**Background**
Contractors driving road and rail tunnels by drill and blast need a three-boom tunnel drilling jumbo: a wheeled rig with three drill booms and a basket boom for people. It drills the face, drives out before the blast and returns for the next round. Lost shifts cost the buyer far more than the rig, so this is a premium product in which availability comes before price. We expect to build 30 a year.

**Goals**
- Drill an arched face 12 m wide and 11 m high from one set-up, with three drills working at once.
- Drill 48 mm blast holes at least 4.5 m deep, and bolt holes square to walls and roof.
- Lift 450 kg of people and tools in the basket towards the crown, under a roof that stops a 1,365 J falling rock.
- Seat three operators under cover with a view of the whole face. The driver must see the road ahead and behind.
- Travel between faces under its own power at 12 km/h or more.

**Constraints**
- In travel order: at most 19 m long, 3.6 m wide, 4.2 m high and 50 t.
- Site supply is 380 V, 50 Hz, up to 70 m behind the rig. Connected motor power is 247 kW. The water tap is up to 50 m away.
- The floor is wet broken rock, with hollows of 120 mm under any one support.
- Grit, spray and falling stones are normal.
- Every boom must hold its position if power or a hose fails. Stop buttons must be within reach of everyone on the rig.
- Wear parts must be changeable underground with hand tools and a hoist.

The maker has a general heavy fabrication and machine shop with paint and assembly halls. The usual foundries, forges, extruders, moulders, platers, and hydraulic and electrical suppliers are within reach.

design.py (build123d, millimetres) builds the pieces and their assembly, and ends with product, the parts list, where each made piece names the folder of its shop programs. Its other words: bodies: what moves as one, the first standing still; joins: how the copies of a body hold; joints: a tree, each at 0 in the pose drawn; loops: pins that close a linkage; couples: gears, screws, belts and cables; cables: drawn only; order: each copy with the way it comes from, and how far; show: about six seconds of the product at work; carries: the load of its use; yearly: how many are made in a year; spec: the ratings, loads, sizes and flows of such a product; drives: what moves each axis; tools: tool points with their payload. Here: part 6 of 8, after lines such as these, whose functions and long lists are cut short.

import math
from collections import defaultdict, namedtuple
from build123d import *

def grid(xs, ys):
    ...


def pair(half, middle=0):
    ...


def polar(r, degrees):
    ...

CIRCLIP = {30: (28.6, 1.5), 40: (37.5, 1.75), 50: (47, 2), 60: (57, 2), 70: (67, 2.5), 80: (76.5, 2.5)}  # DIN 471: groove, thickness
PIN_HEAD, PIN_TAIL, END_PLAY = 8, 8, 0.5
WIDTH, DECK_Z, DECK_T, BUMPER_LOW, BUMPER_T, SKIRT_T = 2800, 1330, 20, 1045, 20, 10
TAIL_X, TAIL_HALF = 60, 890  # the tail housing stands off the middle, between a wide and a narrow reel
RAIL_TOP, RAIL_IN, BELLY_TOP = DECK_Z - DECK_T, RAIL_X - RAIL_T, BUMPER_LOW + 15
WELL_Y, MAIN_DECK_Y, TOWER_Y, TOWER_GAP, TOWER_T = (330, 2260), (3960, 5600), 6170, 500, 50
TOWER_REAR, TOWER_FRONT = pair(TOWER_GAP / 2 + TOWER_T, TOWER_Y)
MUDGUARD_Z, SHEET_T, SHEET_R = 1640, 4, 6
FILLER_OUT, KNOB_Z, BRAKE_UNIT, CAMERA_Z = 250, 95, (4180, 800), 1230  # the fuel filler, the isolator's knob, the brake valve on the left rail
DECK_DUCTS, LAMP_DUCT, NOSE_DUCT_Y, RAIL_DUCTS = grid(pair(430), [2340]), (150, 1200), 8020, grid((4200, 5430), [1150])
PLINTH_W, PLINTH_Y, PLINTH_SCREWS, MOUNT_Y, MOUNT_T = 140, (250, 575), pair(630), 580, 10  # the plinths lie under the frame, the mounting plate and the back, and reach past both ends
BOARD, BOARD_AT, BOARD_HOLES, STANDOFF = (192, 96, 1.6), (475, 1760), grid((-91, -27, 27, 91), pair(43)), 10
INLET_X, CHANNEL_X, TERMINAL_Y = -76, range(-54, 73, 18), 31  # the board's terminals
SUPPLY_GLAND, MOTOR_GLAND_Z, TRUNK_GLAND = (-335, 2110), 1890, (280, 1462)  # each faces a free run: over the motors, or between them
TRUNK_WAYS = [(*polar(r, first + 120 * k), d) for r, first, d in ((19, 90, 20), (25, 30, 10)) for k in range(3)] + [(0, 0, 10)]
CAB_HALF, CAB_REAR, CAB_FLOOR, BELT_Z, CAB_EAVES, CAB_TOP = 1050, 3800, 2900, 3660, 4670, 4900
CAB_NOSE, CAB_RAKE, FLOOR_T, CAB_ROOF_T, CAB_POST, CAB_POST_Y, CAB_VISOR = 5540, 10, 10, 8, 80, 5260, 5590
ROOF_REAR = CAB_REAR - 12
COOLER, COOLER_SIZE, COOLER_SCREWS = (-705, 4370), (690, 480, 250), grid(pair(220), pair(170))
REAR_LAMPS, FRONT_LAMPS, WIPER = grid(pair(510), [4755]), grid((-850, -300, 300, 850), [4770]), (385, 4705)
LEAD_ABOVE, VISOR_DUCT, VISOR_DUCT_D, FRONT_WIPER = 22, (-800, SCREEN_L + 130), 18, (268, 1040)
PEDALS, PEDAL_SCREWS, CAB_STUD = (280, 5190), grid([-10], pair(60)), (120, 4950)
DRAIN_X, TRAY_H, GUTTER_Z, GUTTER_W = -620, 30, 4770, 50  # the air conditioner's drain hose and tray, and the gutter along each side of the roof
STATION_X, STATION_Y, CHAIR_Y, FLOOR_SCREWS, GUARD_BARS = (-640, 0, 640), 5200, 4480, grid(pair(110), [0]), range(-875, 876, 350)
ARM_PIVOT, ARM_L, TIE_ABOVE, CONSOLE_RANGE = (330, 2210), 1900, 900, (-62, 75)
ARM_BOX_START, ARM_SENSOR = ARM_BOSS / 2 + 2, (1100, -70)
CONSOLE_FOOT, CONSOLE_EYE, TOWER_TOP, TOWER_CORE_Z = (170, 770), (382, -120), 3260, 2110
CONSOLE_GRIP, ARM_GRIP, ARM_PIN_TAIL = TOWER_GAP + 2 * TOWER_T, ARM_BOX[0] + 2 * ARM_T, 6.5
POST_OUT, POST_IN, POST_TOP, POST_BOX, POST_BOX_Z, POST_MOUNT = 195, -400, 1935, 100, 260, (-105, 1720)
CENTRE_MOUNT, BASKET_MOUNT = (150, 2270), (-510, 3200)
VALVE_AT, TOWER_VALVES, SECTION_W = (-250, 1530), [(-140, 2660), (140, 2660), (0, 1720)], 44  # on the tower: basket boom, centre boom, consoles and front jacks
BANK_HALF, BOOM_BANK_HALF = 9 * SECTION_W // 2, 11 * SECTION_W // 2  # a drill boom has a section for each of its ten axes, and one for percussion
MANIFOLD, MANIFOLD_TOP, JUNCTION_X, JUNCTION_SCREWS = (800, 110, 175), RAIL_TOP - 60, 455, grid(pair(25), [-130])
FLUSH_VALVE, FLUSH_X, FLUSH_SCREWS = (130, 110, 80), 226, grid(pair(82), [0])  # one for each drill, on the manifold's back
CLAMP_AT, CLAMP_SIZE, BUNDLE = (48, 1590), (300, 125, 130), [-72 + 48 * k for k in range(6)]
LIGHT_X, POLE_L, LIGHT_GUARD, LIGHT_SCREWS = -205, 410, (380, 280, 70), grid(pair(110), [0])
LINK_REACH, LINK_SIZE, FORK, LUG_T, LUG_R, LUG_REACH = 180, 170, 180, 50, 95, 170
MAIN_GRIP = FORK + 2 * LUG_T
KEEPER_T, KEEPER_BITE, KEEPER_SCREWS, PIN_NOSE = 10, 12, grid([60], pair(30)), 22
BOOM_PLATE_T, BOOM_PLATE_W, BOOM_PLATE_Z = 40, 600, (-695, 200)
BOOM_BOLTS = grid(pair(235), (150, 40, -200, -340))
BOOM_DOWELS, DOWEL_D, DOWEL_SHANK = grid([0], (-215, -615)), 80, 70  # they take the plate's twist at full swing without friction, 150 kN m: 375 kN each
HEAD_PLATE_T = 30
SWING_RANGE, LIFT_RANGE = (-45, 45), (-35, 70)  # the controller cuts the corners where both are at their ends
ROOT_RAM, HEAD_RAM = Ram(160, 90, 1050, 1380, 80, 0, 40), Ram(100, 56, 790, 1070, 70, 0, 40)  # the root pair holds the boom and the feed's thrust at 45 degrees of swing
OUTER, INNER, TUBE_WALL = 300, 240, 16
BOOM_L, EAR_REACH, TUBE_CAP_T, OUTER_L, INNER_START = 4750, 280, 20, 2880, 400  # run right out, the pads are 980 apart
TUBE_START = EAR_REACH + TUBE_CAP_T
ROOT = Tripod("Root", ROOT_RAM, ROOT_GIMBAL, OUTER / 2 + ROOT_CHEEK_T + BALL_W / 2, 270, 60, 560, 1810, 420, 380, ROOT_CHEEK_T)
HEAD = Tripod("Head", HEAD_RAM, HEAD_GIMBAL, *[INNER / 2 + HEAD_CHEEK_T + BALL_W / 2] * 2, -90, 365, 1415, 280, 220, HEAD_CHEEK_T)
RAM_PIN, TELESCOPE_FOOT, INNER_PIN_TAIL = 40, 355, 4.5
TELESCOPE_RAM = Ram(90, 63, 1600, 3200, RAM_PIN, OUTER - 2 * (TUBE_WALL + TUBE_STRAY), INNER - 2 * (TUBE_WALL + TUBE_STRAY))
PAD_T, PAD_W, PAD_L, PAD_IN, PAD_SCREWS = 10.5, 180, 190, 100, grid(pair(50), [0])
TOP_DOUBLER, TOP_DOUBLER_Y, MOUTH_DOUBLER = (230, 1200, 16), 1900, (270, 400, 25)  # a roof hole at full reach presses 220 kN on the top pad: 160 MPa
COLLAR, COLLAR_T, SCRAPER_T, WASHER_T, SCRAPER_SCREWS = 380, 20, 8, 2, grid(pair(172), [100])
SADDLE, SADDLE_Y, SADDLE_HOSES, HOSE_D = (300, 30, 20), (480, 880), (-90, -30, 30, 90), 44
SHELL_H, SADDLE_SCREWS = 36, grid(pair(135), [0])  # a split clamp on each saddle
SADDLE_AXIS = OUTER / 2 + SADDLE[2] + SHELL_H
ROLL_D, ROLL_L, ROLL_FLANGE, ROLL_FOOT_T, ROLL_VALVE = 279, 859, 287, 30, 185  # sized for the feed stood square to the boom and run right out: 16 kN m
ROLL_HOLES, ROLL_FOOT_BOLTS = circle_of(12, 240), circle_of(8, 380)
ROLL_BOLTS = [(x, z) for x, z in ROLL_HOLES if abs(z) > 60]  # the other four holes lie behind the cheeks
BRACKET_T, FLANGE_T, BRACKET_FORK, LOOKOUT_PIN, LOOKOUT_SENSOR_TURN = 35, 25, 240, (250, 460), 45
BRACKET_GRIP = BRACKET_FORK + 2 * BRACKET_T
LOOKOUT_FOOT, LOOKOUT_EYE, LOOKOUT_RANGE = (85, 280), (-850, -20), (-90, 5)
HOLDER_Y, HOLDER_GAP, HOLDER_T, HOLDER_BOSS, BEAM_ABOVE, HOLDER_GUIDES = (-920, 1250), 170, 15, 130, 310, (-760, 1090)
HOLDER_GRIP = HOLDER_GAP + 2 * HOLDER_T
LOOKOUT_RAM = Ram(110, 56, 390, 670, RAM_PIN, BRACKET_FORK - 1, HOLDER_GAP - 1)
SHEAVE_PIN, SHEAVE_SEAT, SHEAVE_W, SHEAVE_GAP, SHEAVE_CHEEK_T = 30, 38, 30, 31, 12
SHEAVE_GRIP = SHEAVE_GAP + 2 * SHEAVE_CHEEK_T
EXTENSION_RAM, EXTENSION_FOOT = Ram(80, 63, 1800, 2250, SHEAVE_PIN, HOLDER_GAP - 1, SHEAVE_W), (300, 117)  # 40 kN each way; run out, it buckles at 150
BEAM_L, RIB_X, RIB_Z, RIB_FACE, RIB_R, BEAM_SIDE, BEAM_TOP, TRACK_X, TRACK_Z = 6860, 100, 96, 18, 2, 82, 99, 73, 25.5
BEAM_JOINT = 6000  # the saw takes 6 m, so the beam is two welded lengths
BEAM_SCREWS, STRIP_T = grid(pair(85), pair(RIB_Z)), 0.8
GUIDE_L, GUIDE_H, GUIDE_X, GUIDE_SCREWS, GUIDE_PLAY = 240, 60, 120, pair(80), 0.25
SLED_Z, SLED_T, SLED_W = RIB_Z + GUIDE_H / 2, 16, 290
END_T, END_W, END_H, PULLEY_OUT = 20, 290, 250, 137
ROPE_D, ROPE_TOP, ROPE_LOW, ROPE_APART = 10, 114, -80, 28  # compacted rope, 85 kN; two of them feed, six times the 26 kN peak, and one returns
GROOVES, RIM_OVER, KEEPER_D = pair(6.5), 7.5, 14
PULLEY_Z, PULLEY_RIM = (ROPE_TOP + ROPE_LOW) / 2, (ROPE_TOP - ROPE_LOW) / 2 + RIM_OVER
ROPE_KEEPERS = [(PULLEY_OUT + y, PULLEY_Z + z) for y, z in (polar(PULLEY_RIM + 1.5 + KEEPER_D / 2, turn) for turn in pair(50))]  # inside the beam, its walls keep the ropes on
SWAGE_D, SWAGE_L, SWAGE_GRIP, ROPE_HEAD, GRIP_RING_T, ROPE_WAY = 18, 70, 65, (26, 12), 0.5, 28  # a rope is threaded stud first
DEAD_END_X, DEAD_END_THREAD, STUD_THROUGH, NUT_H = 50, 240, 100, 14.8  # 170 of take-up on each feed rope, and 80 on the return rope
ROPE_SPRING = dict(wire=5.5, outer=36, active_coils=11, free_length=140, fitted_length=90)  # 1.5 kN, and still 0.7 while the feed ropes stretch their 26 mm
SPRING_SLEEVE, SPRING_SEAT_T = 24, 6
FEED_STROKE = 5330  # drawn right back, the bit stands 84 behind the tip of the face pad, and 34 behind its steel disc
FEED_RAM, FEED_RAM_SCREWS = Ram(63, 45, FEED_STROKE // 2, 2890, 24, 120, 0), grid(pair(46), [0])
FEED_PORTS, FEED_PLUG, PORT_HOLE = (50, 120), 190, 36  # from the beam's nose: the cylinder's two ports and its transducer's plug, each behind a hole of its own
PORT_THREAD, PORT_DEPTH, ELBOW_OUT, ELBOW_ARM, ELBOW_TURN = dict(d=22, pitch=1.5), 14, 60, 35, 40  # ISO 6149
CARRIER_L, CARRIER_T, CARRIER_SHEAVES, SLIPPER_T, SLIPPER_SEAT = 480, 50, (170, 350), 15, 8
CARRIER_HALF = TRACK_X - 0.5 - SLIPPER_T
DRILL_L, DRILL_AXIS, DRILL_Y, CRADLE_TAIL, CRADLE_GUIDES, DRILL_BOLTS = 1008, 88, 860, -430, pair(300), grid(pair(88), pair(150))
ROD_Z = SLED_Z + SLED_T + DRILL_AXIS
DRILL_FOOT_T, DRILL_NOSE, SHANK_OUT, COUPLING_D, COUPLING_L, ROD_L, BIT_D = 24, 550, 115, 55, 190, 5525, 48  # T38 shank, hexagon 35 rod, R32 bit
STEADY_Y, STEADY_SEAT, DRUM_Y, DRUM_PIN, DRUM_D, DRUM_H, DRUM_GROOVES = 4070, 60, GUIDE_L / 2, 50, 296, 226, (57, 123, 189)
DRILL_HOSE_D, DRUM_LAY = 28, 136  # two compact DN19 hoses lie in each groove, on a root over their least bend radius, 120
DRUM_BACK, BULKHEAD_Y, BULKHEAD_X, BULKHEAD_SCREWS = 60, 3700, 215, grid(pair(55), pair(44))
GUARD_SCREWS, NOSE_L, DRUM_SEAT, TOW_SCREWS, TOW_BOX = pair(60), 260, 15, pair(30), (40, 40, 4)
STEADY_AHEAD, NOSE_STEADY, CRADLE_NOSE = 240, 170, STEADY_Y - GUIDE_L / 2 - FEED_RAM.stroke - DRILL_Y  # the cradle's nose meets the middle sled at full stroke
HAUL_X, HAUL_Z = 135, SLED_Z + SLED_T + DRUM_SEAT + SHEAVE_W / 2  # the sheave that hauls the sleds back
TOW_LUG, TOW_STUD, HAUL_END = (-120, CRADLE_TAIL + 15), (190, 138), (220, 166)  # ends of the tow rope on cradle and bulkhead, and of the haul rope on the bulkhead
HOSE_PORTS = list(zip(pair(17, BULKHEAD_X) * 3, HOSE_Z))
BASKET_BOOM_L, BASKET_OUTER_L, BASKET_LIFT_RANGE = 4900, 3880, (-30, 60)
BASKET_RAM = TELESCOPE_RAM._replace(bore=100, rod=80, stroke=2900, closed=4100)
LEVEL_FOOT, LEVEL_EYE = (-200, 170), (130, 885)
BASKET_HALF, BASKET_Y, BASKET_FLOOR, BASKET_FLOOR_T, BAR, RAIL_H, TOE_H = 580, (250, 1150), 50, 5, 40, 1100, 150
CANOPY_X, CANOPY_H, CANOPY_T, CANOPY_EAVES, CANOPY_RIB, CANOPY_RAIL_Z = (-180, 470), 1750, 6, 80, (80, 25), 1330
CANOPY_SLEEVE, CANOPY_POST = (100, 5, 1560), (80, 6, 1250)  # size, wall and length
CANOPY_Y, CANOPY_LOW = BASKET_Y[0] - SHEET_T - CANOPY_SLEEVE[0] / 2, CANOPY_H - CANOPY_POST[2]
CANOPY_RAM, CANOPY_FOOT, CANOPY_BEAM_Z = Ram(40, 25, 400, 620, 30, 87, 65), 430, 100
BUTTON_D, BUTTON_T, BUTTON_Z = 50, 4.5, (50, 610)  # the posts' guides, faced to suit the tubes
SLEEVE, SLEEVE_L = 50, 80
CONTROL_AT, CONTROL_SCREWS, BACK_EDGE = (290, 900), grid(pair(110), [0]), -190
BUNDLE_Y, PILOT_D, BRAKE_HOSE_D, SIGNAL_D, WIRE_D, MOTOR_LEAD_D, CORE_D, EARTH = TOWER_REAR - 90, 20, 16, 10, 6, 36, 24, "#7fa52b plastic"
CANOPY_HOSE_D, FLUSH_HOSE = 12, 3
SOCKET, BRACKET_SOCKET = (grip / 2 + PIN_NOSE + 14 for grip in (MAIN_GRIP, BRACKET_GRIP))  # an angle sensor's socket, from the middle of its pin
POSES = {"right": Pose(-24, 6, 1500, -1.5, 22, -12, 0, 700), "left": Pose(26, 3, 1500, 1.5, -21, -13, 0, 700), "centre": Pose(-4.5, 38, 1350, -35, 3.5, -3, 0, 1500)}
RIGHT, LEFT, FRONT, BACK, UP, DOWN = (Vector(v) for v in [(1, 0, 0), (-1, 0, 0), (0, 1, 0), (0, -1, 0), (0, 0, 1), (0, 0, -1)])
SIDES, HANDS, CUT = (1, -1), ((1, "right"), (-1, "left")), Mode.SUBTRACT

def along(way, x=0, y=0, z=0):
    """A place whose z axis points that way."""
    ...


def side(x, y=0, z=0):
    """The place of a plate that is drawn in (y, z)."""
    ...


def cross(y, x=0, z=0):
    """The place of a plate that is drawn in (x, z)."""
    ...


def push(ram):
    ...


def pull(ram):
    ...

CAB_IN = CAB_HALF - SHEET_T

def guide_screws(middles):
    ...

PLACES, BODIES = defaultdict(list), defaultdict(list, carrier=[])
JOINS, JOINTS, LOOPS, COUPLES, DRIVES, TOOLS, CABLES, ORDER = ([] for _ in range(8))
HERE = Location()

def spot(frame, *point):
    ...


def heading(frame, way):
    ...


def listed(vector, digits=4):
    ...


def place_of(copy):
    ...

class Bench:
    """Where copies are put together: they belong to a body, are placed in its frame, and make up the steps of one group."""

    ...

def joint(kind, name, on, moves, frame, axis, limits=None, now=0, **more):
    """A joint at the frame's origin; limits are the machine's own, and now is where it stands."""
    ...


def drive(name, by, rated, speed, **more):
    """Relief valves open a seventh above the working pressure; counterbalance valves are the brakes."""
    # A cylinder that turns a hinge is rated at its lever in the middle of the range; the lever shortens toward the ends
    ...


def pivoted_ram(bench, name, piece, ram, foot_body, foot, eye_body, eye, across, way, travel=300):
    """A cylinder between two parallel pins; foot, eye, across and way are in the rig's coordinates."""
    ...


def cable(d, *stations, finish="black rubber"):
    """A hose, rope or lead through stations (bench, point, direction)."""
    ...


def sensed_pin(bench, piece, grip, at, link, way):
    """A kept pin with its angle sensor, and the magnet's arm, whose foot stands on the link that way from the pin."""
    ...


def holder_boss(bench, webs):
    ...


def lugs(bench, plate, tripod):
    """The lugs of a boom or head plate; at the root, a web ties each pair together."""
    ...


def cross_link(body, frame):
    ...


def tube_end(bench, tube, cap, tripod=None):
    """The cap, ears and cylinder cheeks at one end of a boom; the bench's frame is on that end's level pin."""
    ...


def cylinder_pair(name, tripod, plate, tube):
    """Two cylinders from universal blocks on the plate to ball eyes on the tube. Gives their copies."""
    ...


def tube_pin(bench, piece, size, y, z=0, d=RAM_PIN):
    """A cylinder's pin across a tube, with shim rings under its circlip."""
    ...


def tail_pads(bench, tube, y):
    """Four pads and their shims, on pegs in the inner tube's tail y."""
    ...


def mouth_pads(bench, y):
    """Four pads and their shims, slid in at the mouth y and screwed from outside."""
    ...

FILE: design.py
def telescopic_boom(name, base, swing, lift, out, lift_range, kind, ram, outer_l, head):
    """Plate, cross link, tubes and root cylinders of a drill or basket boom. kind names its tubes and inner cylinder; head welds up the far end."""
    outer_piece, inner_piece, ram_piece = kind
    plate = Bench(base.body, base.frame)
    lugs(plate, plate.put("Boom plate", cross(-LUG_REACH - BOOM_PLATE_T / 2)), ROOT)
    seat = next(copy for copy in BODIES[base.body] if copy.startswith(("Tower front", "Post front")))
    base.step([base.copy("Boom dowel", along(FRONT, x, -LUG_REACH - BOOM_PLATE_T, z), press=seat) for x, z in BOOM_DOWELS], FRONT)
    base.mount(f"{name} plate", plate, FRONT, 300)
    base.screws(20, 70, along(FRONT, 0, -LUG_REACH), [(x, -z) for x, z in BOOM_BOLTS])
    link = cross_link(f"{name} root link", base.frame * Rot(0, 0, swing))
    base.mount(link.body, link, FRONT, 300)
    sensed_pin(base, "Main pin", MAIN_GRIP, Rot(0, 0, -90), link, FRONT)

    outer = Bench(f"{name} outer tube", link.frame * Pos(0, LINK_REACH) * Rot(lift, 0, 0))
    mouth = TUBE_START + outer_l
    tube = outer.put(outer_piece, along(FRONT, 0, TUBE_START))
    tube_end(outer, tube, "Outer cap", ROOT)
    collar = outer.put("Mouth collar", cross(mouth + COLLAR_T / 2), FRONT, weld=tube)
    if ram is TELESCOPE_RAM:
        outer.put("Top doubler", Pos(0, TOP_DOUBLER_Y, (OUTER + TOP_DOUBLER[2]) / 2), weld=tube)
        outer.put("Mouth doubler", Pos(0, mouth - PAD_IN, -(OUTER + MOUTH_DOUBLER[2]) / 2), DOWN, weld=[tube, collar])
    for y in SADDLE_Y:
        outer.put("Hose saddle", side(0, y, OUTER / 2), weld=tube)
    for y in SADDLE_Y:
        for way in (DOWN, UP):
            outer.put("Clamp shell", along(way, 0, y, SADDLE_AXIS))
        outer.screws(10, 90, Pos(0, y, SADDLE_AXIS + SHELL_H), SADDLE_SCREWS)

    inner = Bench(f"{name} inner tube", outer.frame * Pos(0, out))
    slider = inner.put(inner_piece, along(FRONT, 0, INNER_START))
    head(inner, slider)
    eye = TELESCOPE_FOOT + ram.closed
    cylinder = inner.step([outer.copy(f"{ram_piece} barrel", Pos(0, TELESCOPE_FOOT)), inner.copy(f"{ram_piece} rod", Pos(0, eye))], BACK, eye)
    tube_pin(inner, "Inner pin", INNER, eye)
    tail_pads(inner, slider, INNER_START)
    outer.mount(inner.body, inner, FRONT, outer_l + 100)
    tube_pin(outer, "Outer pin", OUTER, TELESCOPE_FOOT)
    mouth_pads(outer, mouth)
    for turn in (0, 180):
        face = along(FRONT, 0, mouth + COLLAR_T) * Rot(0, 0, turn)
        outer.put("Scraper", face * Pos(0, 0, SCRAPER_T / 2), heading(face, FRONT), 200)
        outer.step([outer.copy("Scraper washer", face * Pos(*at, SCRAPER_T)) for at in SCRAPER_SCREWS], FRONT, 10)
        outer.screws(8, 25, face * Pos(0, 0, SCRAPER_T + WASHER_T), SCRAPER_SCREWS)
    hung = base.on(outer.body, outer.frame)
    hung.mount(f"{name} tubes", outer, FRONT, 300)
    sensed_pin(hung, "Main pin", MAIN_GRIP, side(0), link, BACK)
    right, left = cylinder_pair(name, ROOT, base, outer)

    joint("hinge", f"{name} swing", base.body, link.body, base.frame, UP, SWING_RANGE, swing)
    joint("hinge", f"{name} lift", link.body, outer.body, outer.frame, RIGHT, lift_range, lift)
    joint("slide", f"{name} telescope", outer.body, inner.body, outer.frame, FRONT, (0, ram.stroke), out)
    # Here and at the head, both cylinders of the pair drive both axes; each axis names one of them
    drive(f"{name} swing", right, (push(ROOT_RAM) + pull(ROOT_RAM)) * 0.8 * ROOT.stance / 1000, 5, **{"with": f"{name} lift"})
    drive(f"{name} lift", left, 2 * push(ROOT_RAM) * 0.9 * ROOT.drop / 1000, 5, **{"with": f"{name} swing"})
    drive(f"{name} telescope", cylinder, push(ram), 200)
    return hung, base.on(inner.body, inner.frame)


def sled(feed, body, piece, y):
    """A plate on guide blocks that slides on the beam's upper ribs. Gives its bench and the plate."""
    bench = Bench(body, feed.frame * Pos(0, y))
    return bench, bench.put(piece, Pos(0, 0, SLED_Z + SLED_T / 2))


def guide_blocks(bench, middles, at=HERE):
    for y, turn in grid(middles, (0, 180)):
        bench.put("Guide block", at * Pos(0, y) * Rot(0, 0, turn) * along(FRONT, GUIDE_X, 0, RIB_Z), heading(at, DOWN))
    bench.screws(12, 35, at * Pos(0, 0, SLED_Z + SLED_T), guide_screws(middles))


def rope_sheave(bench, name, piece, at, way=DOWN):
    wheel = Bench(name, bench.frame * at)
    wheel.insert("Sheave bush", Pos(0, 0, SHEAVE_W / 2), press=wheel.put(piece))
    bench.mount(name, wheel, way)
    joint("hinge", name, bench.body, name, wheel.frame, UP)


def ring_behind(bench, d, grip, at, shaft):
    """The circlip of a shaft whose head lies on the plane at."""
    bench.put(f"Circlip {d}", at * Pos(0, 0, -grip - END_PLAY - CIRCLIP[d][1] - 0.05), heading(at, DOWN), 15, snap=shaft)


def centraliser(bench, y, seat):
    bench.put("Centraliser", cross(y, 0, ROD_Z), UP, weld=seat)
    face = along(FRONT, 0, y + END_T / 2, ROD_Z)
    ring_behind(bench, STEADY_SEAT, END_T, face, bench.insert("Centraliser bush", face))


def swaged(bench, point, way, *spans):
    """The stations of a rope's end that runs straight through its terminal, this far from the point."""
    return [(bench, tuple(Vector(point) + way * span), way) for span in spans]


def tensioner(bench, name, way, *point):
    """A rope's stud through a plate, with a nut on each side. Gives the stations where its rope starts, that way."""
    at = along(way, *point)
    stud = Bench(bench.body, bench.frame * at)
    stud.put("Rope tensioner", Pos(0, 0, -STUD_THROUGH))
    stud.put("Tensioner nut", HERE, DOWN, STUD_THROUGH + 30)
    bench.mount(f"{name} tensioner", stud, way, STUD_THROUGH + 2, [RIGHT * 300])
    bench.insert("Tensioner nut", at * along(DOWN, 0, 0, -END_T), STUD_THROUGH, [RIGHT * 300])
    mouth = DEAD_END_THREAD + SWAGE_L - STUD_THROUGH
    return swaged(bench, point, way, mouth - SWAGE_GRIP, mouth)


def rope_stop(bench, way, *point, plate=END_T, clear=DOWN):
    """A rope's head that bears on a plate at the point, and stands out that way. Gives the stations where its rope starts, the other way."""
    at = along(way, *point)
    head = bench.insert("Rope stop", at, SWAGE_L + 5, [clear * 150])
    bench.insert("Grip ring", at * along(DOWN, 0, 0, -plate), SWAGE_L - plate + 2, [clear * 150], press=head)
    return swaged(bench, point, -way, -ROPE_HEAD[1], SWAGE_L)


def dead_end(bench, way, *point, sprung=False):
    """A rope's long stud through an end plate, whose outside is at the point and faces that way, with nut and lock nut. Gives the stations where its rope ends."""
    at, spring = along(way, *point), ROPE_SPRING["fitted_length"]
    seat = spring + SPRING_SEAT_T if sprung else 0
    tip = seat + 2 * NUT_H + 10
    bench.put("Rope tensioner", at * along(DOWN, 0, 0, tip), -way)
    for piece, z in [("Rope spring", 0), ("Stop sleeve", spring)] * sprung + [("Tensioner nut", seat), ("Tensioner nut", seat + NUT_H)]:
        bench.insert(piece, at * Pos(0, 0, z), tip + 5, [RIGHT * math.copysign(300, point[0])])
    mouth = tip - DEAD_END_THREAD - SWAGE_L
    return swaged(bench, point, way, mouth, mouth + SWAGE_GRIP)


def end_pulley(bench, name, s, cheeks):
    """The pulley, its pin and its rope keepers at the beam's front (s = 1) or rear end."""
    rope_sheave(bench, name, "End pulley", side(0, s * PULLEY_OUT, PULLEY_Z))
    bench.pin("Pulley pin", SHEAVE_PIN, SHEAVE_GRIP, side(0, s * PULLEY_OUT, PULLEY_Z))
    bench.step([bench.copy("Rope keeper", side(0, s * y, z), press=cheeks) for y, z in ROPE_KEEPERS], RIGHT)


def reverse(station):
    return *station[:2], -station[2]


def backwards(stations):
    return [reverse(station) for station in reversed(stations)]


def port_elbows():
    """The places of the feed cylinder's elbows; one hose leaves above the other."""
    return [side(FEED_RAM.foot / 2, BEAM_L - back) * Rot(0, 0, 180 - s * ELBOW_TURN) for back, s in zip(FEED_PORTS, SIDES)]

def feed_unit(name, holder, frame):
    """Beam, rope feed, hose drum, rock drill and centralisers."""
    feed = Bench(f"{name} feed", frame)
    beam = feed.put("Feed beam", along(FRONT))
    feed.put("Beam nose", along(FRONT, 0, BEAM_JOINT), FRONT, weld=beam)
    for roll, turn in grid((0, 180), (0, 180)):
        rib = Pos(0, BEAM_L / 2) * Rot(0, roll, turn) * cross(0, RIB_X, RIB_Z)
        feed.put("Wear strip", rib, heading(rib, RIGHT), 40, snap=beam)
    top = SLED_Z + SLED_T

    steady, plate = sled(feed, f"{name} sleds", "Middle sled", STEADY_Y)
    seat = along(DOWN, HAUL_X, 0, top + DRUM_SEAT + GROOVES[1])
    axle = steady.put("Haul axle", seat, UP, weld=plate)
    centraliser(steady, STEADY_AHEAD, plate)
    guide_blocks(steady, [0])
    rope_sheave(steady, f"{name} haul sheave", "Moving sheave", Pos(HAUL_X, 0, HAUL_Z + GROOVES[1]), UP)
    ring_behind(steady, SHEAVE_PIN, SHEAVE_W, seat, axle)
    feed.mount(f"{name} centraliser", steady, FRONT, 3000)

    cradle, plate = sled(feed, f"{name} cradle", "Cradle", DRILL_Y)
    cradle.put("Rope anchor", cross(CRADLE_TAIL - END_T / 2), BACK, weld=plate)
    cradle.put("Haul lug", cross(CRADLE_NOSE - KEEPER_T * 1.5, HAUL_X + ROPE_LOW, HAUL_Z), weld=plate)
    cradle.put("Haul lug", cross(TOW_LUG[1], TOW_LUG[0], HAUL_Z), weld=plate)
    guide_blocks(cradle, CRADLE_GUIDES)
    starts = [rope_stop(cradle, BACK, x, CRADLE_TAIL - END_T, ROPE_TOP) for x in pair(ROPE_APART)] + [rope_stop(cradle, FRONT, 0, CRADLE_TAIL, ROPE_TOP)]
    tow_stop = backwards(rope_stop(cradle, FRONT, TOW_LUG[0], TOW_LUG[1] + KEEPER_T / 2, HAUL_Z, plate=KEEPER_T, clear=UP))
    haul = rope_stop(cradle, BACK, HAUL_X + ROPE_LOW, CRADLE_NOSE - 2 * KEEPER_T, HAUL_Z, plate=KEEPER_T, clear=UP)
    steel = feed.on(f"{name} drill steel", cradle.frame * Pos(0, DRILL_NOSE + SHANK_OUT, ROD_Z))
    drill = cradle.step([cradle.copy("Rock drill", Pos(0, 0, ROD_Z)), steel.copy("Shank")], UP)
    cradle.screws(16, 40, Pos(0, 0, top + DRILL_FOOT_T), DRILL_BOLTS)
    feed.mount(cradle.body, cradle, BACK, 1500)

    trolley, plate = sled(feed, steady.body, "Drum sled", DRUM_Y)
    seat = along(DOWN, 0, -DRUM_BACK, top + DRUM_SEAT)
    axle = trolley.put("Drum axle", seat, UP, weld=plate)
    guide_blocks(trolley, [0])
    trolley.on(f"{name} drum", trolley.frame).put("Hose drum", seat, UP)
    ring_behind(trolley, DRUM_PIN, DRUM_H, seat, axle)
    feed.mount(f"{name} drum sled", trolley, BACK)
    link = feed.on(trolley.body, frame * Pos(-SLED_W / 2 - TOW_BOX[0] / 2, 0, top - SLED_T / 2))
    link.put("Tow bar", along(FRONT, 0, DRUM_Y), LEFT)
    link.screws(8, 20, along(LEFT, TOW_BOX[0] / 2 - TOW_BOX[2]), grid([y + step for y in (DRUM_Y, STEADY_Y) for step in TOW_SCREWS], [0]), via=[LEFT * 40])

    tail = Bench(feed.body, frame)
    plate = tail.put("Rear end plate", cross(-END_T / 2))
    end_pulley(tail, f"{name} rear pulley", -1, [tail.put("Rear cheek", side(x), BACK, weld=plate) for x in pair((SHEAVE_GAP + SHEAVE_CHEEK_T) / 2)])
    return_end = dead_end(tail, BACK, DEAD_END_X, -END_T, -ROPE_LOW, sprung=True)
    feed.mount(f"{name} feed tail", tail, BACK)
    feed.screws(10, 45, cross(-END_T), BEAM_SCREWS)
    holder.mount(feed.body, feed, BACK, 6000)
    feed = holder.on(feed.body, frame)

    nose = Bench(feed.body, frame * Pos(0, BEAM_L))
    plate = nose.put("Front end plate", cross(END_T / 2))
    cheeks = [nose.put("Nose cheek", side(x), FRONT, weld=plate) for x in pair((SHEAVE_GAP + SHEAVE_CHEEK_T) / 2)]
    nose.put("Nose disc", cross(NOSE_L + SLED_T / 2, 0, PULLEY_Z), FRONT, weld=cheeks)
    centraliser(nose, NOSE_STEADY, cheeks)
    end_pulley(nose, f"{name} front pulley", 1, cheeks)
    feed_ends = [dead_end(nose, FRONT, x, END_T, -ROPE_LOW) for x in pair(DEAD_END_X)]
    nose.insert("Face pad", along(FRONT, 0, NOSE_L + SLED_T, PULLEY_Z))
    # The cylinder stands on the nose and pushes its sheaves back, so that the feed ropes draw the cradle forward twice as far.
    foot = nose.on(feed.body, nose.frame * Rot(0, 0, 180))
    carrier = foot.on(f"{name} sheave carrier", foot.frame * Pos(0, FEED_RAM.closed))
    cylinder = foot.step([foot.copy("Feed barrel"), carrier.copy("Feed rod")], FRONT)
    foot.screws(16, 40, cross(-END_T), FEED_RAM_SCREWS, cylinder[0], END_T, [DOWN * 300])
    carrier.put("Sheave carrier", HERE, FRONT)
    pins = []
    for y, which in zip(CARRIER_SHEAVES, ("feed", "return")):
        rope_sheave(carrier, f"{name} {which} sheave", "Moving sheave", side(0, y))
        pins.append(carrier.insert("Carrier pin", side(0, y)))
    for s in SIDES:
        carrier.put("Carrier slipper", Rot(0, 90 - 90 * s, 0) * cross(sum(CARRIER_SHEAVES) / 2, CARRIER_HALF), RIGHT * s, 20, press=pins)
    feed.mount(f"{name} nose", nose, FRONT, 3400)
    feed.screws(10, 45, along(FRONT, 0, BEAM_L + END_T), BEAM_SCREWS)
    for at in port_elbows():
        feed.insert("Port elbow", at, 60)

    bracket = Bench(feed.body, frame * Pos(0, BULKHEAD_Y))
    bracket.put("Bulkhead", cross(0), RIGHT, weld=bracket.put("Bulkhead foot", side(BEAM_SIDE + KEEPER_T / 2)))
    feed.mount(f"{name} bulkhead", bracket, RIGHT)
    feed.screws(10, 25, side(BEAM_SIDE + KEEPER_T, BULKHEAD_Y), BULKHEAD_SCREWS)
    haul_stop = backwards(tensioner(feed, f"{name} haul", FRONT, HAUL_END[0], BULKHEAD_Y + END_T / 2, HAUL_END[1]))
    tow = tensioner(feed, f"{name} tow", BACK, TOW_STUD[0], BULKHEAD_Y - END_T / 2, TOW_STUD[1])
    steel = feed.on(steel.body, steel.frame)
    steel.put("Coupling", HERE, FRONT, COUPLING_L)
    steel.put("Drill rod", HERE, FRONT, ROD_L + 300)
    bit = steel.insert("Drill bit", along(FRONT, 0, ROD_L))

    joint("slide", f"{name} drill feed", feed.body, cradle.body, frame, FRONT, (0, FEED_STROKE))
    for follower in (carrier, trolley):
        joint("slide", follower.body, feed.body, follower.body, follower.frame, FRONT, (0, FEED_RAM.stroke))
        COUPLES.append({"follows": follower.body, "drive": f"{name} drill feed", "ratio": 0.5, "cable": True})
    joint("hinge", f"{name} drum", trolley.body, f"{name} drum", trolley.frame * seat, UP)
    joint("hinge", f"{name} rotation", cradle.body, steel.body, steel.frame, FRONT)
    drive(f"{name} drill feed", cylinder, 23000, 500)  # half of the cylinder's push at the feed pressure, 150 bar; rapid travel takes 47 L/min
    drive(f"{name} rotation", drill, 700, 1440, peak=700, brake=False)
    TOOLS.append({"on": bit, "at": listed(spot(steel.frame, 0, ROD_L + 50, 0), 1), "payload_kg": 0})  # a drill boom carries only its feed and drill

    # Two feed ropes and the return rope: cradle, end pulley, moving sheave, stud in the beam's end plate.
    for s, x, start, stop in zip((1, 1, -1), (*GROOVES, GROOVES[1]), starts, (*feed_ends, return_end)):
        out, pulley, y = FRONT * s, BEAM_L * (s > 0) + s * PULLEY_OUT, CARRIER_SHEAVES[s < 0]
        cable(ROPE_D, *start, (feed, (x, pulley, ROPE_TOP), out), (feed, (x, pulley + s * (ROPE_TOP - PULLEY_Z), PULLEY_Z), DOWN), (feed, (x, pulley, ROPE_LOW), -out),
              (carrier, (-x, y, ROPE_LOW), out), (carrier, (-x, y - s * ROPE_LOW, 0), UP), (carrier, (-x, y, -ROPE_LOW), -out), *stop, finish="steel")
    # The tow rope round the drum draws the sleds forward, and the haul rope draws them back; each has a stud in the bulkhead, and the hoses carry no pull.
    round_drum = lambda z: [(trolley, (DRUM_LAY, -DRUM_BACK, z), BACK), (trolley, (0, -DRUM_BACK - DRUM_LAY, z), LEFT), (trolley, (-DRUM_LAY, -DRUM_BACK, z), FRONT)]
    cable(ROPE_D, *tow, *round_drum(HAUL_Z), *tow_stop, finish="steel")
    cable(ROPE_D, *haul, (steady, (HAUL_X + ROPE_LOW, 0, HAUL_Z), FRONT), (steady, (HAUL_X, -ROPE_LOW, HAUL_Z), RIGHT), (steady, (HAUL_X - ROPE_LOW, 0, HAUL_Z), BACK), *haul_stop, finish="steel")
    # Bulkhead, travelling drum, rock drill: the percussion pair, the rotation pair, water and air.
    for (x, z), (high, port) in zip(HOSE_PORTS, grid((-22, 10, 42), (-84, -112))):
        cable(DRILL_HOSE_D, (feed, (x, BULKHEAD_Y, z), BACK), (trolley, (x - 30, 500, z), BACK), *round_drum(z), (cradle, (port, -330, ROD_Z + high), FRONT))
    return feed


def drill_boom(name, base, pose):
    about = Rot(0, 0, 180)
    tip = Pos(0, BOOM_L) * about
    outer, inner = telescopic_boom(name, base, pose.swing, pose.lift, pose.out, LIFT_RANGE, ("Outer tube", "Inner tube", "Telescope"), TELESCOPE_RAM, OUTER_L,
                                   lambda bench, tube: tube_end(bench.on(bench.body, bench.frame * tip), tube, "Inner cap", HEAD))

    # The head is the root turned end for end.
    end = inner.on(inner.body, inner.frame * tip)
    wrist = inner.frame * Pos(0, BOOM_L) * Rot(pose.tilt, 0, 0) * Pos(0, LINK_REACH)
    link = cross_link(f"{name} head link", wrist * about)
    inner.mount(link.body, link, FRONT, 300)
    sensed_pin(end, "Main pin", MAIN_GRIP, along(LEFT), link, BACK)
    head = base.on(f"{name} head", wrist * Rot(0, 0, pose.turn))
    plate = Bench(head.body, head.frame)
    lugs(plate.on(head.body, head.frame * about), plate.put("Head plate", cross(LUG_REACH + HEAD_PLATE_T / 2)), HEAD)
    head.mount(head.body, plate, FRONT, 300)
    sensed_pin(head, "Main pin", MAIN_GRIP, Rot(0, 0, 90), link, FRONT)
    right, left = cylinder_pair(name, HEAD, head.on(head.body, head.frame * about), end)

    foot = along(FRONT, 0, LUG_REACH + HEAD_PLATE_T)
    roll = base.on(f"{name} bracket", head.frame * Pos(0, LUG_REACH + HEAD_PLATE_T + ROLL_L) * Rot(0, pose.roll, 0))
    actuator = head.step([head.copy("Roll housing", foot), roll.copy("Roll shaft", along(FRONT, 0, -ROLL_L))], FRONT, 300)
    head.screws(20, 60, foot * Pos(0, 0, ROLL_FOOT_T), ROLL_FOOT_BOLTS)
    bracket = Bench(roll.body, roll.frame)
    flange = bracket.put("Bracket flange", cross(FLANGE_T / 2))
    for x in pair((BRACKET_FORK + BRACKET_T) / 2):
        bracket.put("Bracket cheek", side(x), FRONT, weld=flange)
    roll.mount(roll.body, bracket, FRONT, 300)
    roll.screws(27, 65, along(FRONT, 0, FLANGE_T), ROLL_BOLTS, actuator[1], FLANGE_T)

    frame = Bench(f"{name} holder", roll.frame * Pos(0, *LOOKOUT_PIN) * Rot(pose.lookout, 0, 0))
    deck = frame.put("Holder deck", Pos(0, 0, BEAM_ABOVE - SLED_Z - SLED_T / 2))
    webs = [frame.put("Holder side", side(x), DOWN, weld=deck) for x in pair((HOLDER_GAP + HOLDER_T) / 2)]
    holder_boss(frame, webs)
    guide_blocks(frame, HOLDER_GUIDES, Pos(0, 0, BEAM_ABOVE) * Rot(0, 180, 0))
    eye = EXTENSION_FOOT[0] - EXTENSION_RAM.closed - EXTENSION_RAM.stroke + pose.extension
    slid = frame.on(f"{name} feed", frame.frame)
    extender = frame.step([frame.copy("Extension barrel", Pos(0, *EXTENSION_FOOT) * Rot(0, 0, 180)), slid.copy("Extension rod", Pos(0, eye, EXTENSION_FOOT[1]) * Rot(0, 0, 180))], BACK, 2200)
    frame.pin("Extension pin", SHEAVE_PIN, HOLDER_GRIP, side(0, *EXTENSION_FOOT))
    feed = feed_unit(name, frame, frame.frame * Pos(0, eye + PULLEY_OUT, BEAM_ABOVE))
    slid.pin("Pulley pin", SHEAVE_PIN, SHEAVE_GRIP, side(0, eye, EXTENSION_FOOT[1]))
    feed.put("Pulley guard", HERE, BACK)
    for s in SIDES:
        feed.screws(8, 16, along(RIGHT * s, s * (END_W / 2 + 4), -END_T / 2), grid([0], GUARD_SCREWS))
    holder = base.on(frame.body, frame.frame)
    holder.mount(frame.body, frame, UP, 300)
    sensed_pin(roll, "Lookout pin", BRACKET_GRIP, side(0, *LOOKOUT_PIN) * Rot(0, 0, -90), holder, (0, *polar(1, LOOKOUT_SENSOR_TURN)))
    tipper = pivoted_ram(roll, f"{name} look-out", "Lookout", LOOKOUT_RAM, roll.body, spot(roll.frame, 0, *LOOKOUT_FOOT), holder.body, spot(holder.frame, 0, *LOOKOUT_EYE),
                         heading(roll.frame, RIGHT), (spot(roll.frame, 0, *LOOKOUT_FOOT) - spot(holder.frame, 0, *LOOKOUT_EYE)).normalized())
    roll.pin("Bracket pin", RAM_PIN, BRACKET_GRIP, side(0, *LOOKOUT_FOOT))
    holder.pin("Holder pin", RAM_PIN, HOLDER_GRIP, side(0, *LOOKOUT_EYE), [RIGHT * 400, UP * 1200])

    joint("hinge", f"{name} head tilt", inner.body, link.body, end.frame, LEFT, (-LIFT_RANGE[1], -LIFT_RANGE[0]), pose.tilt)
    joint("hinge", f"{name} head swing", link.body, head.body, head.frame, UP, SWING_RANGE, pose.turn)
    joint("hinge", f"{name} roll-over", head.body, roll.body, roll.frame, FRONT, (-180, 180), pose.roll)
    joint("hinge", f"{name} look-out", roll.body, holder.body, holder.frame, RIGHT, LOOKOUT_RANGE, pose.lookout)
    joint("slide", f"{name} feed extension", holder.body, feed.body, feed.frame, FRONT, (0, EXTENSION_RAM.stroke), pose.extension)
    drive(f"{name} head tilt", left, 2 * push(HEAD_RAM) * 0.9 * HEAD.drop / 1000, 5, **{"with": f"{name} head swing"})
    drive(f"{name} head swing", right, (push(HEAD_RAM) + pull(HEAD_RAM)) * HEAD.half / 1000, 5, **{"with": f"{name} head tilt"})
    drive(f"{name} roll-over", actuator, 18600, 15)
    drive(f"{name} look-out", tipper, pull(LOOKOUT_RAM) * 0.21, 8)
    drive(f"{name} feed extension", extender, pull(EXTENSION_RAM), 200)
    return base, outer, inner, head, roll, holder, feed


def weld_canopy_stand(stand, webs, back):
    """The beam through the basket's webs, a sleeve on each end, and a rail across them."""
    start = CANOPY_X[0] + CANOPY_SLEEVE[0] / 2
    beam = stand.put("Canopy beam", side(start, 0, CANOPY_BEAM_Z), RIGHT, 900, weld=webs)
    sleeves = [stand.put("Canopy sleeve", Pos(x, 0), BACK, weld=[beam, back]) for x in CANOPY_X]
    rail = BASKET_Y[1] - BASKET_Y[0] - 2 * BAR
    stand.put("Basket side rail", side((sum(CANOPY_X) - rail) / 2, -(CANOPY_SLEEVE[0] + BAR - 10) / 2, CANOPY_RAIL_Z), BACK, weld=sleeves)
    return sleeves


def fit_canopy(stand, sleeves):
    """The roof on its two posts, each with a cylinder inside. Raised, it leaves 2070 under its ribs."""
    roof, rams = Bench("canopy", stand.frame), []
    sheet = roof.put("Canopy", cross(BASKET_Y[1] - CANOPY_Y, 0, CANOPY_H))
    posts = [roof.put("Canopy post", Pos(x, 0, CANOPY_LOW), DOWN, weld=sheet) for x in CANOPY_X]
    for (x, post), s in grid(list(zip(CANOPY_X, posts)), SIDES):
        roof.put("Canopy rib", side(x + s * (CANOPY_POST[0] + CANOPY_T) / 2, 0, CANOPY_H), DOWN, weld=[sheet, post])
    for x, post, s in zip(CANOPY_X, posts, (-1, 1)):
        eye = CANOPY_FOOT + CANOPY_RAM.closed
        rams.append(roof.step([stand.copy("Canopy barrel", cross(0, x, CANOPY_FOOT)), roof.copy("Canopy rod", cross(0, x, eye))], DOWN, 900))
        roof.insert("Canopy eye pin", along(RIGHT * s, x, 0, eye), press=[post, rams[-1][1]])
        for z, turn in grid(BUTTON_Z, range(0, 360, 90)):
            roof.insert("Post guide", Pos(x, 0, CANOPY_LOW + z) * Rot(0, 0, turn) * side(CANOPY_POST[0] / 2), 30, press=post)
    stand.mount(roof.body, roof, UP, 1300)
    for x, s, sleeve, (barrel, _) in zip(CANOPY_X, (-1, 1), sleeves, rams):
        stand.insert("Canopy foot pin", along(RIGHT * s, x, 0, CANOPY_FOOT), press=[sleeve, barrel])
    joint("slide", "canopy lift", stand.body, roof.body, stand.frame, UP, (0, CANOPY_RAM.stroke))
    drive("canopy lift", rams[0], 2 * push(CANOPY_RAM), 80)


def basket_boom(base, swing, lift, out):
    def tip(bench, tube):
        cap = bench.put("Basket cap", cross(BASKET_BOOM_L - EAR_REACH - TUBE_CAP_T / 2), FRONT, weld=tube)
        for x in pair((BRACKET_FORK + BRACKET_T) / 2):
            bench.put("Basket ear", side(x, BASKET_BOOM_L), FRONT, weld=cap)

    outer, inner = telescopic_boom("basket", base, swing, lift, out, BASKET_LIFT_RANGE, ("Basket outer tube", "Basket inner tube", "Basket"), BASKET_RAM, BASKET_OUTER_L, tip)
    end = inner.on(inner.body, inner.frame * Pos(0, BASKET_BOOM_L))
    cage = Bench("basket", end.frame * Rot(-lift, 0, 0))
    (rear, front), deck, x = BASKET_Y, BASKET_FLOOR + BASKET_FLOOR_T, BASKET_HALF - BAR / 2
    floor = cage.put("Basket floor", Pos(0, 0, deck - BASKET_FLOOR_T / 2))
    rows = (rear + BAR / 2, front - BAR / 2)
    posts = {at: cage.put("Basket post", Pos(*at, deck), weld=floor) for at in grid(pair(x), rows)}
    knee, top = deck + RAIL_H / 2, deck + RAIL_H - BAR / 2
    entry = Bench("basket entry bar", cage.frame * Pos(-x, 0, knee + (BAR - 10) / 2))  # lifted to step in; it drops back onto the knee rails
    bar = entry.put("Entry bar", along(FRONT, 0, rows[0] + SLEEVE / 2, SLEEVE_L / 2))
    for y in rows:
        entry.put("Entry sleeve", Pos(0, y), weld=bar)
    for z in (knee, top):
        for y in rows:
            cage.put("Basket long rail", side(BAR - BASKET_HALF, y, z), FRONT, 60, weld=[posts[at, y] for at in pair(x)])
        for at in pair(x):
            if (at, z) == (-x, knee):
                cage.mount(entry.body, entry, UP, RAIL_H / 2)
            else:
                cage.put("Basket side rail", along(FRONT, at, rear + BAR, z), RIGHT, 60, weld=[posts[at, y] for y in rows])
    joint("slide", entry.body, cage.body, entry.body, entry.frame, UP, (0, top - knee - (BAR - 10) - SLEEVE_L), holds_by="hand")
    cage.put("Toe board", Pos(0, 0, deck), FRONT, 950, weld=floor)
    back = cage.put("Basket back", cross(rear - SHEET_T / 2, 0, deck), BACK, weld=[posts[at, rows[0]] for at in pair(x)])
    webs = [cage.put("Basket web", side(at), BACK, 950, weld=[floor, back]) for at in pair((HOLDER_GAP + HOLDER_T) / 2)]
    stand = cage.on(cage.body, cage.frame * Pos(0, CANOPY_Y, deck))
    sleeves = weld_canopy_stand(stand, webs, back)
    holder_boss(cage, webs)
    panel = Pos(CONTROL_AT[0], rear, deck + CONTROL_AT[1])
    control = cage.insert("Basket control", panel * Rot(0, 0, 180) * cross(0), via=[LEFT * 650, UP * 600])
    cage.screws(8, 16, panel * cross(-SHEET_T), CONTROL_SCREWS, control, SHEET_T)
    fit_canopy(stand, sleeves)
    basket = base.on(cage.body, cage.frame)
    basket.mount("basket", cage, FRONT)
    sensed_pin(end, "Lookout pin", BRACKET_GRIP, side(0) * Rot(0, 0, 180), cage, FRONT)
    foot, eye = spot(end.frame, 0, *LEVEL_FOOT), spot(cage.frame, 0, *LEVEL_EYE)
    cylinder = pivoted_ram(end, "basket level", "Lookout", LOOKOUT_RAM, end.body, foot, cage.body, eye, heading(end.frame, LEFT), heading(cage.frame, (BACK + UP).normalized()))
    end.pin("Bracket pin", RAM_PIN, BRACKET_GRIP, side(0, *LEVEL_FOOT))
    basket.pin("Holder pin", RAM_PIN, HOLDER_GRIP, side(0, *LEVEL_EYE), [BACK * 300, UP * 1200])
    joint("hinge", "basket level", end.body, cage.body, end.frame, RIGHT, (-BASKET_LIFT_RANGE[1], -BASKET_LIFT_RANGE[0]), -lift)
    drive("basket level", cylinder, pull(LOOKOUT_RAM) * 0.25, 4)
    TOOLS.append({"on": floor, "at": listed(spot(cage.frame, 0, (rear + front) / 2, deck), 1), "payload_kg": 450})
    return base, outer, end, basket


def unit(copy):
    """The bench of a copy, in the copy's own frame."""
    return Bench(next(body for body, own in BODIES.items() if copy in own), place_of(copy))


def barrel_of(cylinder):
    return unit(BODIES[f"{cylinder} barrel"][0])


def route(bench, d, *stations, **more):
    """A line whose stations (point, direction) are all on one bench."""
    cable(d, *[(bench, *station) for station in stations], **more)


def root_hose(outer, s, d, *supply):
    """To the root cylinder on the side s of a boom."""
    tube = barrel_of(f"{outer.body.split()[0]} root {dict(HANDS)[s]}")
    cable(d, *supply, (outer, (s * 300, 380, 150), (s * 0.6, 1, -1)), (outer, (s * 440, 520, -220), DOWN), (tube, (s * ROOT_RAM.bore * 0.6, 620, 0), (-s, 0, -1)))


def telescope_hose(outer, *supply):
    cable(PILOT_D, *supply, (outer, (0, 170, 125), DOWN), (outer, (0, TELESCOPE_FOOT - 35, 0), FRONT))


def root_sensor_leads(links, *supply):
    """The CAN line to a boom's swing sensor, and on to its lift sensor and the telescope's transducer."""
    base, outer = links[:2]
    cable(SIGNAL_D, *supply, (base, (0, -130, 280), DOWN), (base, (0, -45, SOCKET), FRONT))
    cable(SIGNAL_D, (base, (0, -45, SOCKET), BACK), (base, (110, -70, SOCKET + 10), RIGHT), (outer, (SOCKET + 40, 40, 110), FRONT), (outer, (SOCKET, 45, 0), BACK))
    cable(SIGNAL_D, (outer, (SOCKET, 45, 0), FRONT), (outer, (120, 200, 150), LEFT), (outer, (22, 210, 70), DOWN), (outer, (22, TELESCOPE_FOOT - 34, 0), FRONT))


def daisy_chain(bench, terminals, way):
    """Two-core leads that loop from each terminal to the next, leaving it that way."""
    for a, b in zip(terminals, terminals[1:]):
        cable(WIRE_D, (bench, a, way), (bench, b, -way))


def cab_leads(cab):
    """From the driving station to the pedals, with CAN and the stop loop to the other two, and up the left front post to the lamps and wipers."""
    low, x = CAB_FLOOR + 100, CAB_POST + 10 - CAB_IN
    for s, z in grid(SIDES, (low + 150, low + 170)):
        route(cab, SIGNAL_D, ((s * 40, STATION_Y + 70, z), FRONT), ((s * STATION_X[2] / 2, STATION_Y + 170, z), RIGHT * s), ((s * (STATION_X[2] - 40), STATION_Y + 70, z), BACK))
    route(cab, WIRE_D, ((70, STATION_Y, low), RIGHT), ((PEDALS[0] - 105, STATION_Y, CAB_FLOOR + FLOOR_T + 40), DOWN))
    rear = [(at, ROOF_REAR - CAB_ROOF_T, z + LEAD_ABOVE) for at, z in sorted([*REAR_LAMPS, WIPER])]
    front = [(at, CAB_VISOR + CAB_ROOF_T, z + LEAD_ABOVE) for at, z in FRONT_LAMPS]
    on_screen = lambda at, high: (tuple(Vector(at, CAB_NOSE, BELT_Z) + Vector(0, *polar(high, 90 + CAB_RAKE))), FRONT)
    roof = [((x, y, CAB_TOP - 30), BACK) for y in (CAB_POST_Y - 200, CAB_REAR + 500)]
    ends = ([((0, CAB_POST_Y, CAB_EAVES + 50), RIGHT), on_screen(FRONT_WIPER[0], FRONT_WIPER[1] + LEAD_ABOVE)], [*roof, (rear[0], BACK)], [on_screen(*VISOR_DUCT), (front[0], FRONT)])
    for y, end in zip((CAB_POST_Y - 20, CAB_POST_Y, CAB_POST_Y + 20), ends):
        route(cab, WIRE_D, ((STATION_X[0] - 70, y - 60, low), LEFT), ((x, y, low + 200), UP), ((x, y, CAB_EAVES - 70), UP), *end)
    daisy_chain(cab, rear, FRONT)
    daisy_chain(cab, front, BACK)
    route(cab, 16, *[((DRAIN_X, CAB_REAR - 20, z), DOWN) for z in (COOLER[1] - COOLER_SIZE[1] / 2 - TRAY_H, CAB_FLOOR + 300)], ((DRAIN_X, CAB_REAR - 8, CAB_FLOOR), DOWN), finish="#55565c plastic")


def boom_lines(links, s, approach, bank):
    """A drill boom's hoses. They hang on its side s; approach(k) and bank(k) give the stations of a big and a small hose up to the boom."""
    _, outer, inner, head, roll, holder, feed = links
    name, top, mouth = outer.body.split()[0], SADDLE_AXIS, TUBE_START + OUTER_L
    bight = BULKHEAD_Y + 60 + (EXTENSION_RAM.stroke - POSES[name].extension) / 2  # it rolls back as the feed runs out
    to_bulkhead = lambda x, z: [(feed, (x + 280, bight, z + 30), FRONT), (feed, (x + 145, bight + 140, z + 30), LEFT), (feed, (x + 10, bight, z + 30), BACK), (feed, (x, BULKHEAD_Y + END_T / 2, z), BACK)]
    for k, saddle in enumerate(SADDLE_HOSES):
        a, b = (k % 2) * 46, (k // 2) * 46
        run = [(outer, (s * saddle, y + edge, top), FRONT) for y, edge in zip(SADDLE_Y, pair(SADDLE[1] / 2))]
        run += [(outer, (s * (240 + b), 1070 + a, top - 10), (s * 2, 2, -1)), (outer, (s * (365 + b), 1200 + a, -150), (0, 1, -4)),
                (outer, (s * (350 + b), 1550, -900 + a), FRONT), (outer, (s * (320 + b), 1830 - a, -260), UP),
                (outer, (s * (240 + b), 2300, 20 - a), FRONT), (outer, (s * (240 + b), mouth + 320, -30 - a), FRONT), (inner, (s * (240 + b), mouth - 480 + a, -300), DOWN), (inner, (s * (200 + b), mouth - 230, -620 + a), FRONT)]
        if k < len(DRUM_GROOVES):
            run += [(head, (s * 40 + b, 200, -540 + a), (0.3, 1, 0.1)), (head, (200 + b, 700 - a, -150), (0, 1, 1)), (holder, (300, 500, 50 + 50 * k), FRONT),
                    *to_bulkhead(BULKHEAD_X, SLED_Z + SLED_T + DRUM_SEAT + DRUM_GROOVES[k])]
        else:
            run += [(head, (0, 200, -480), FRONT), (head, (0, 540, -ROLL_VALVE), UP)]
        cable(HOSE_D, *approach(k + 1), *run)
    for k, x in ((0, -s), (5, s)):
        root_hose(outer, x, HOSE_D, *approach(k))
    # Each head cylinder has its own valve section; the controller holds the feed parallel from the angle sensors.
    for x, hand in HANDS:
        cable(PILOT_D, *bank(1 + x), *[(outer, (x * 30, y, top + 55), FRONT) for y in SADDLE_Y], (outer, (x * 12, mouth - 380, top - 20), FRONT), (outer, (x * 12 + s * 200, mouth + 220, top - 30), (s, 2, -1)),
              (inner, (x * 12 + s * 190, mouth - 550, -300), DOWN), (inner, (x * 12 + s * 120, mouth - 230, -640), FRONT), (inner, (-x * 30, mouth + 520, -420), FRONT), (barrel_of(f"{name} head {hand}"), (-x * HEAD_RAM.bore * 0.6, 550, 0), (x, -1, 0)))
    telescope_hose(outer, *bank(1))
    foot = lambda x: (holder, (x, EXTENSION_FOOT[0] + 25, EXTENSION_FOOT[1]), BACK)
    cable(PILOT_D, (head, (-45, 540, 20 - ROLL_VALVE), LEFT), (head, (-220, 640, 0), UP), (holder, (-170, -440, 30), RIGHT), (holder, (-40, -440, -70), DOWN))  # look-out
    cable(PILOT_D, (head, (45, 540, 20 - ROLL_VALVE), RIGHT), (head, (240, 800, 0), (0, 1, 1)), (holder, (110, 500, 30), LEFT), foot(0))  # feed extension
    # The feed cylinder's two hoses and its lead run along the beam's side, between the ribs.
    along_beam = lambda z: [(feed, (FEED_RAM.foot / 2 + ELBOW_OUT, y, z), FRONT) for y in (BULKHEAD_Y + END_T / 2, BEAM_L - FEED_PLUG - 50)]
    for at, high in zip(port_elbows(), SIDES):
        cable(PILOT_D, *along_beam(30 * high), (feed.on(feed.body, feed.frame * at), (ELBOW_ARM, 0, ELBOW_OUT), LEFT))
    cable(SIGNAL_D, *along_beam(0), (feed, (FEED_RAM.foot / 2, BEAM_L - FEED_PLUG, 0), LEFT))
    # The CAN line hangs in a loop beside the hoses, and goes on from sensor to sensor: lift, head tilt, head swing, roll-over, look-out, feed extension, drill feed.
    cable(SIGNAL_D, (outer, (SOCKET, 45, 0), FRONT), (outer, (SOCKET + 25, 900, 110), FRONT), (outer, (215, mouth + 20, 110), FRONT), (inner, (330, mouth - 530, -300), DOWN), (inner, (330, mouth - 230, -680), FRONT),
          (inner, (260, mouth + 70, -150), UP), (inner, (200, mouth + 520, 80), FRONT), (inner, (SOCKET, BOOM_L - 45, 0), FRONT))
    cable(SIGNAL_D, (inner, (SOCKET, BOOM_L - 45, 0), BACK), (inner, (SOCKET + 10, BOOM_L - 80, 130), UP), (head, (100, 50, SOCKET + 40), FRONT), (head, (0, 45, SOCKET), BACK))
    cable(SIGNAL_D, (head, (0, 45, SOCKET), FRONT), (head, (0, 185, 290), FRONT), (head, (0, 420, ROLL_D / 2), DOWN))
    socket = (roll, (BRACKET_SOCKET, LOOKOUT_PIN[0], LOOKOUT_PIN[1] - 45), DOWN)
    cable(SIGNAL_D, (head, (0, 460, ROLL_D / 2), UP), (head, (280, 750, 220), FRONT), reverse(socket))
    for end in ([(holder, (110, 450, 30), LEFT), foot(45)], [(holder, (300, 500, 0), FRONT), *to_bulkhead(BULKHEAD_X, 0)]):
        cable(SIGNAL_D, socket, (holder, (240, 180, -220), FRONT), *end)


def flushing_port(rig, s):
    """The stations from the flushing valve on side s, or the middle one, up through the deck."""
    return [(rig, (s * FLUSH_X, TOWER_REAR - MANIFOLD[2] - FLUSH_VALVE[2] / 2, z), UP) for z in (MANIFOLD_TOP, DECK_Z)]


def console_run(rig, s, arm, post):
    """The way of a side boom's bundle: up through the deck, along the arm, up the post and over it."""
    def stations(k):
        u, rise, behind = s * BUNDLE[k], 120 - 48 * k, s * (BUNDLE_Y - TOWER_Y)
        start = flushing_port(rig, s) if k == FLUSH_HOSE else [(rig, (s * (250 + rise), BUNDLE_Y, MANIFOLD_TOP), UP)]
        return [*start, (arm, (450, behind, rise), RIGHT), (arm, (ARM_L - 200, behind, rise), RIGHT),
                (post, (u, BUNDLE_Y, 270), UP), (post, (u, BUNDLE_Y, POST_TOP - 80), UP), (post, (u, TOWER_Y + 30, POST_TOP + 265), FRONT)]
    return stations


def trunk(rig, s, k):
    """The way of lead k through the trunk gland on side s, and between the power packs to the deck duct."""
    (u, v, _), x, high = TRUNK_WAYS[k], s * TRUNK_GLAND[0], 1400 + 22 * k
    z = TRUNK_GLAND[1] - v
    entry = ((x + u, 490 - v, z + 100), DOWN) if s > 0 else ((x + 110, 490 + u, z), LEFT)
    way = [entry, *[((x + u, y, z), FRONT) for y in (600, 680)], ((x, 950, high), FRONT), ((x, 2050, high), FRONT)]
    return [(rig, (TAIL_X + x, y, z), onward) for (x, y, z), onward in way]


def board_terminal(rig, x, edge):
    """The station where a lead leaves a terminal at the driver board's upper or lower edge."""
    return rig, (TAIL_X + BOARD_AT[0] + x, MOUNT_Y - STANDOFF - 5, BOARD_AT[1] + edge.Z * (TERMINAL_Y + 1)), edge


def junction(rig, s, k=0):
    """The station where lead k leaves the top of the junction box on side s."""
    return rig, (s * JUNCTION_X, BUNDLE_Y - 15 * k, MANIFOLD_TOP), UP

def console_lines(rig, s, arm, post, links):
    (x, z), y, behind, half = VALVE_AT, TOWER_REAR - 50, s * (BUNDLE_Y + 40 - TOWER_Y), BOOM_BANK_HALF - 1

    def bank(k):
        u = s * (x - 42 + 22 * k)
        return [(post, (u, TOWER_REAR - 32, high), UP) for high in (z + half, POST_TOP - 30)] + [(post, (u, at, POST_TOP + 130), FRONT) for at in (TOWER_REAR + 150, TOWER_FRONT + 100)]

    boom_lines(links, s, console_run(rig, s, arm, post), bank)
    for way in (DOWN, UP):
        route(post, HOSE_D, ((s * x, y, z + way.Z * half), way), ((s * x, y, z + way.Z * 370), way), ((s * BUNDLE[0], BUNDLE_Y + 20 * (way == UP), z + way.Z * 470), (s, 0, way.Z)))
    cable(SIGNAL_D, junction(rig, s, 1), (arm, (600, behind, -170), RIGHT), (arm, (ARM_SENSOR[0] - 45, -s * (ARM_GRIP / 2 + 14), ARM_SENSOR[1]), RIGHT))
    cable(SIGNAL_D, junction(rig, s), (arm, (600, behind, 160), RIGHT), (arm, (ARM_L - 300, behind, 160), RIGHT), (post, (-s * 105, y, 400), UP), (post, (-s * 105, y, 900), UP), (post, (s * (x - 35), y, z - half), UP))
    route(post, SIGNAL_D, ((s * (x + 35), y, z + half), UP), ((s * LIGHT_X, TOWER_REAR + 60, POST_TOP + 50), FRONT), ((s * LIGHT_X, TOWER_Y - 50, POST_TOP + POLE_L + 85), UP))
    root_sensor_leads(links, (post, (s * (x - 35), y, z + half), UP), (post, (s * (x - 35), TOWER_REAR + 60, POST_TOP + 50), FRONT))


def basket_run(rig, links, saddle, aside=0):
    """The way over the tower and along the basket boom, with a loop that is long enough for the whole stroke."""
    _, outer, end, _ = links
    u, x, top = saddle + aside, 270 + saddle / 3 + aside, SADDLE_AXIS
    return [(rig, (BASKET_MOUNT[0] + u, TOWER_Y, 3560), FRONT), *[(outer, (u, y, top), FRONT) for y in (*SADDLE_Y, 2700)], (outer, (x - 60, 3150, top), (1, 2, -1)),
            (outer, (x, 3450, -300), (0, 1, -4)), (outer, (x, 4300, -1400), FRONT), (end, (x, -1000, -200), (0, 1, 3))]


def basket_box(links, aside):
    """The last stations of a lead to the basket's control box."""
    _, _, end, basket = links
    return [(end, (300 + aside, -550, 500), (0, 1, 1)), (basket, (CONTROL_AT[0] + aside, BASKET_Y[0], BASKET_FLOOR + BASKET_FLOOR_T + CONTROL_AT[1]), FRONT)]


def tower_lines(rig, centre, basket_links):
    """From the two upper valve banks, over the tower to the centre boom and the basket boom."""
    (x, z), (left, high), (right, _) = CENTRE_MOUNT, *TOWER_VALVES[:2]
    over_tower = lambda u: [(rig, (u, y, at), way) for y, at, way in ((TOWER_REAR - 60, TOWER_TOP, UP), (TOWER_Y + 20, TOWER_TOP + 250, FRONT), (TOWER_FRONT + 110, TOWER_TOP - 100, DOWN), (TOWER_FRONT + 400, z + 370, FRONT))]
    port = lambda u, out: (rig, (right + u, TOWER_REAR - out, high + BOOM_BANK_HALF - 1), UP)
    source = lambda k: [*flushing_port(rig, 0), (rig, (0, BUNDLE_Y - 100, high), UP)] if k == FLUSH_HOSE else [port(16 * k - 40, 60)]
    boom_lines(centre, 1, lambda k: [*source(k), *over_tower(x + 48 * k - 120)], lambda k: [port(22 * k, 32), *over_tower(x + 155 + 22 * k)[:3], (rig, (x + 22 * k - 22, TOWER_FRONT + 330, z + 330), (0, 2, -1))])
    root_sensor_leads(centre, port(-30, 16), *over_tower(x - 152)[:3])
    supply = lambda u: [(rig, (left + u / 4 - aside, TOWER_REAR - 60, z), UP) for aside, z in ((0, high + BANK_HALF - 1), (120, TOWER_TOP))]
    over = lambda u: (rig, (BASKET_MOUNT[0] + u, TOWER_Y, 3560), FRONT)
    _, outer, end, basket = basket_links
    root_sensor_leads(basket_links, *supply(190), over(190))
    cable(SIGNAL_D, (outer, (SOCKET, 45, 0), FRONT), (outer, (SOCKET, 1100, OUTER / 2 + 40), FRONT), *basket_run(rig, basket_links, 150)[3:], (end, (230, -500, 0), FRONT), (end, (BRACKET_SOCKET, -45, 0), FRONT))
    cable(PILOT_D, *supply(-30), *basket_run(rig, basket_links, -30), (end, (220, -600, 300), (0, 2, 1)), (barrel_of("basket level"), (-LOOKOUT_RAM.bore * 0.6, 250, 0), RIGHT))
    # The canopy's hose goes up the right sleeve, and on through the beam to the left one.
    stand, (far, near) = basket.on(basket.body, basket.frame * Pos(0, CANOPY_Y, BASKET_FLOOR + BASKET_FLOOR_T)), CANOPY_X
    foot = lambda x, way: ((x, 0, CANOPY_FOOT - CANOPY_RAM.pin * 0.85), way)
    cable(CANOPY_HOSE_D, *supply(-90), *basket_run(rig, basket_links, -90), (end, (350, -500, -60), (0.3, 1, -0.3)), (stand, (near, -150, -200), FRONT), (stand, (near + 20, 0, -30), UP), (stand, *foot(near + 20, UP)))
    across = [((x, 0, CANOPY_BEAM_Z), LEFT) for x in (near - 45, far + 45)]
    route(stand, CANOPY_HOSE_D, foot(near, DOWN), ((near, 0, CANOPY_BEAM_Z + 45), DOWN), *across, ((far, 0, CANOPY_BEAM_Z + 45), UP), foot(far, UP))
    cable(SIGNAL_D, *supply(90), *basket_run(rig, basket_links, 90, -6), *basket_box(basket_links, -6))
    for s in SIDES:
        root_hose(outer, s, PILOT_D, *supply(s * 150), over(s * 150))
    telescope_hose(outer, *supply(30), over(30), (outer, (30, 60, 290), FRONT))


def duct(s, u, v, way=DOWN):
    """A station in the deck duct on side s."""
    x, y = DECK_DUCTS[1]
    return (s * (x + u), y + v, DECK_Z), way


def manifold_port(x, y=BUNDLE_Y):
    return (x, y, MANIFOLD_TOP - MANIFOLD[1]), UP


def brake_port(y):
    """A station on top of the brake valve."""
    return (50 - RAIL_IN, BRAKE_UNIT[0] + y, BRAKE_UNIT[1] + 50), DOWN
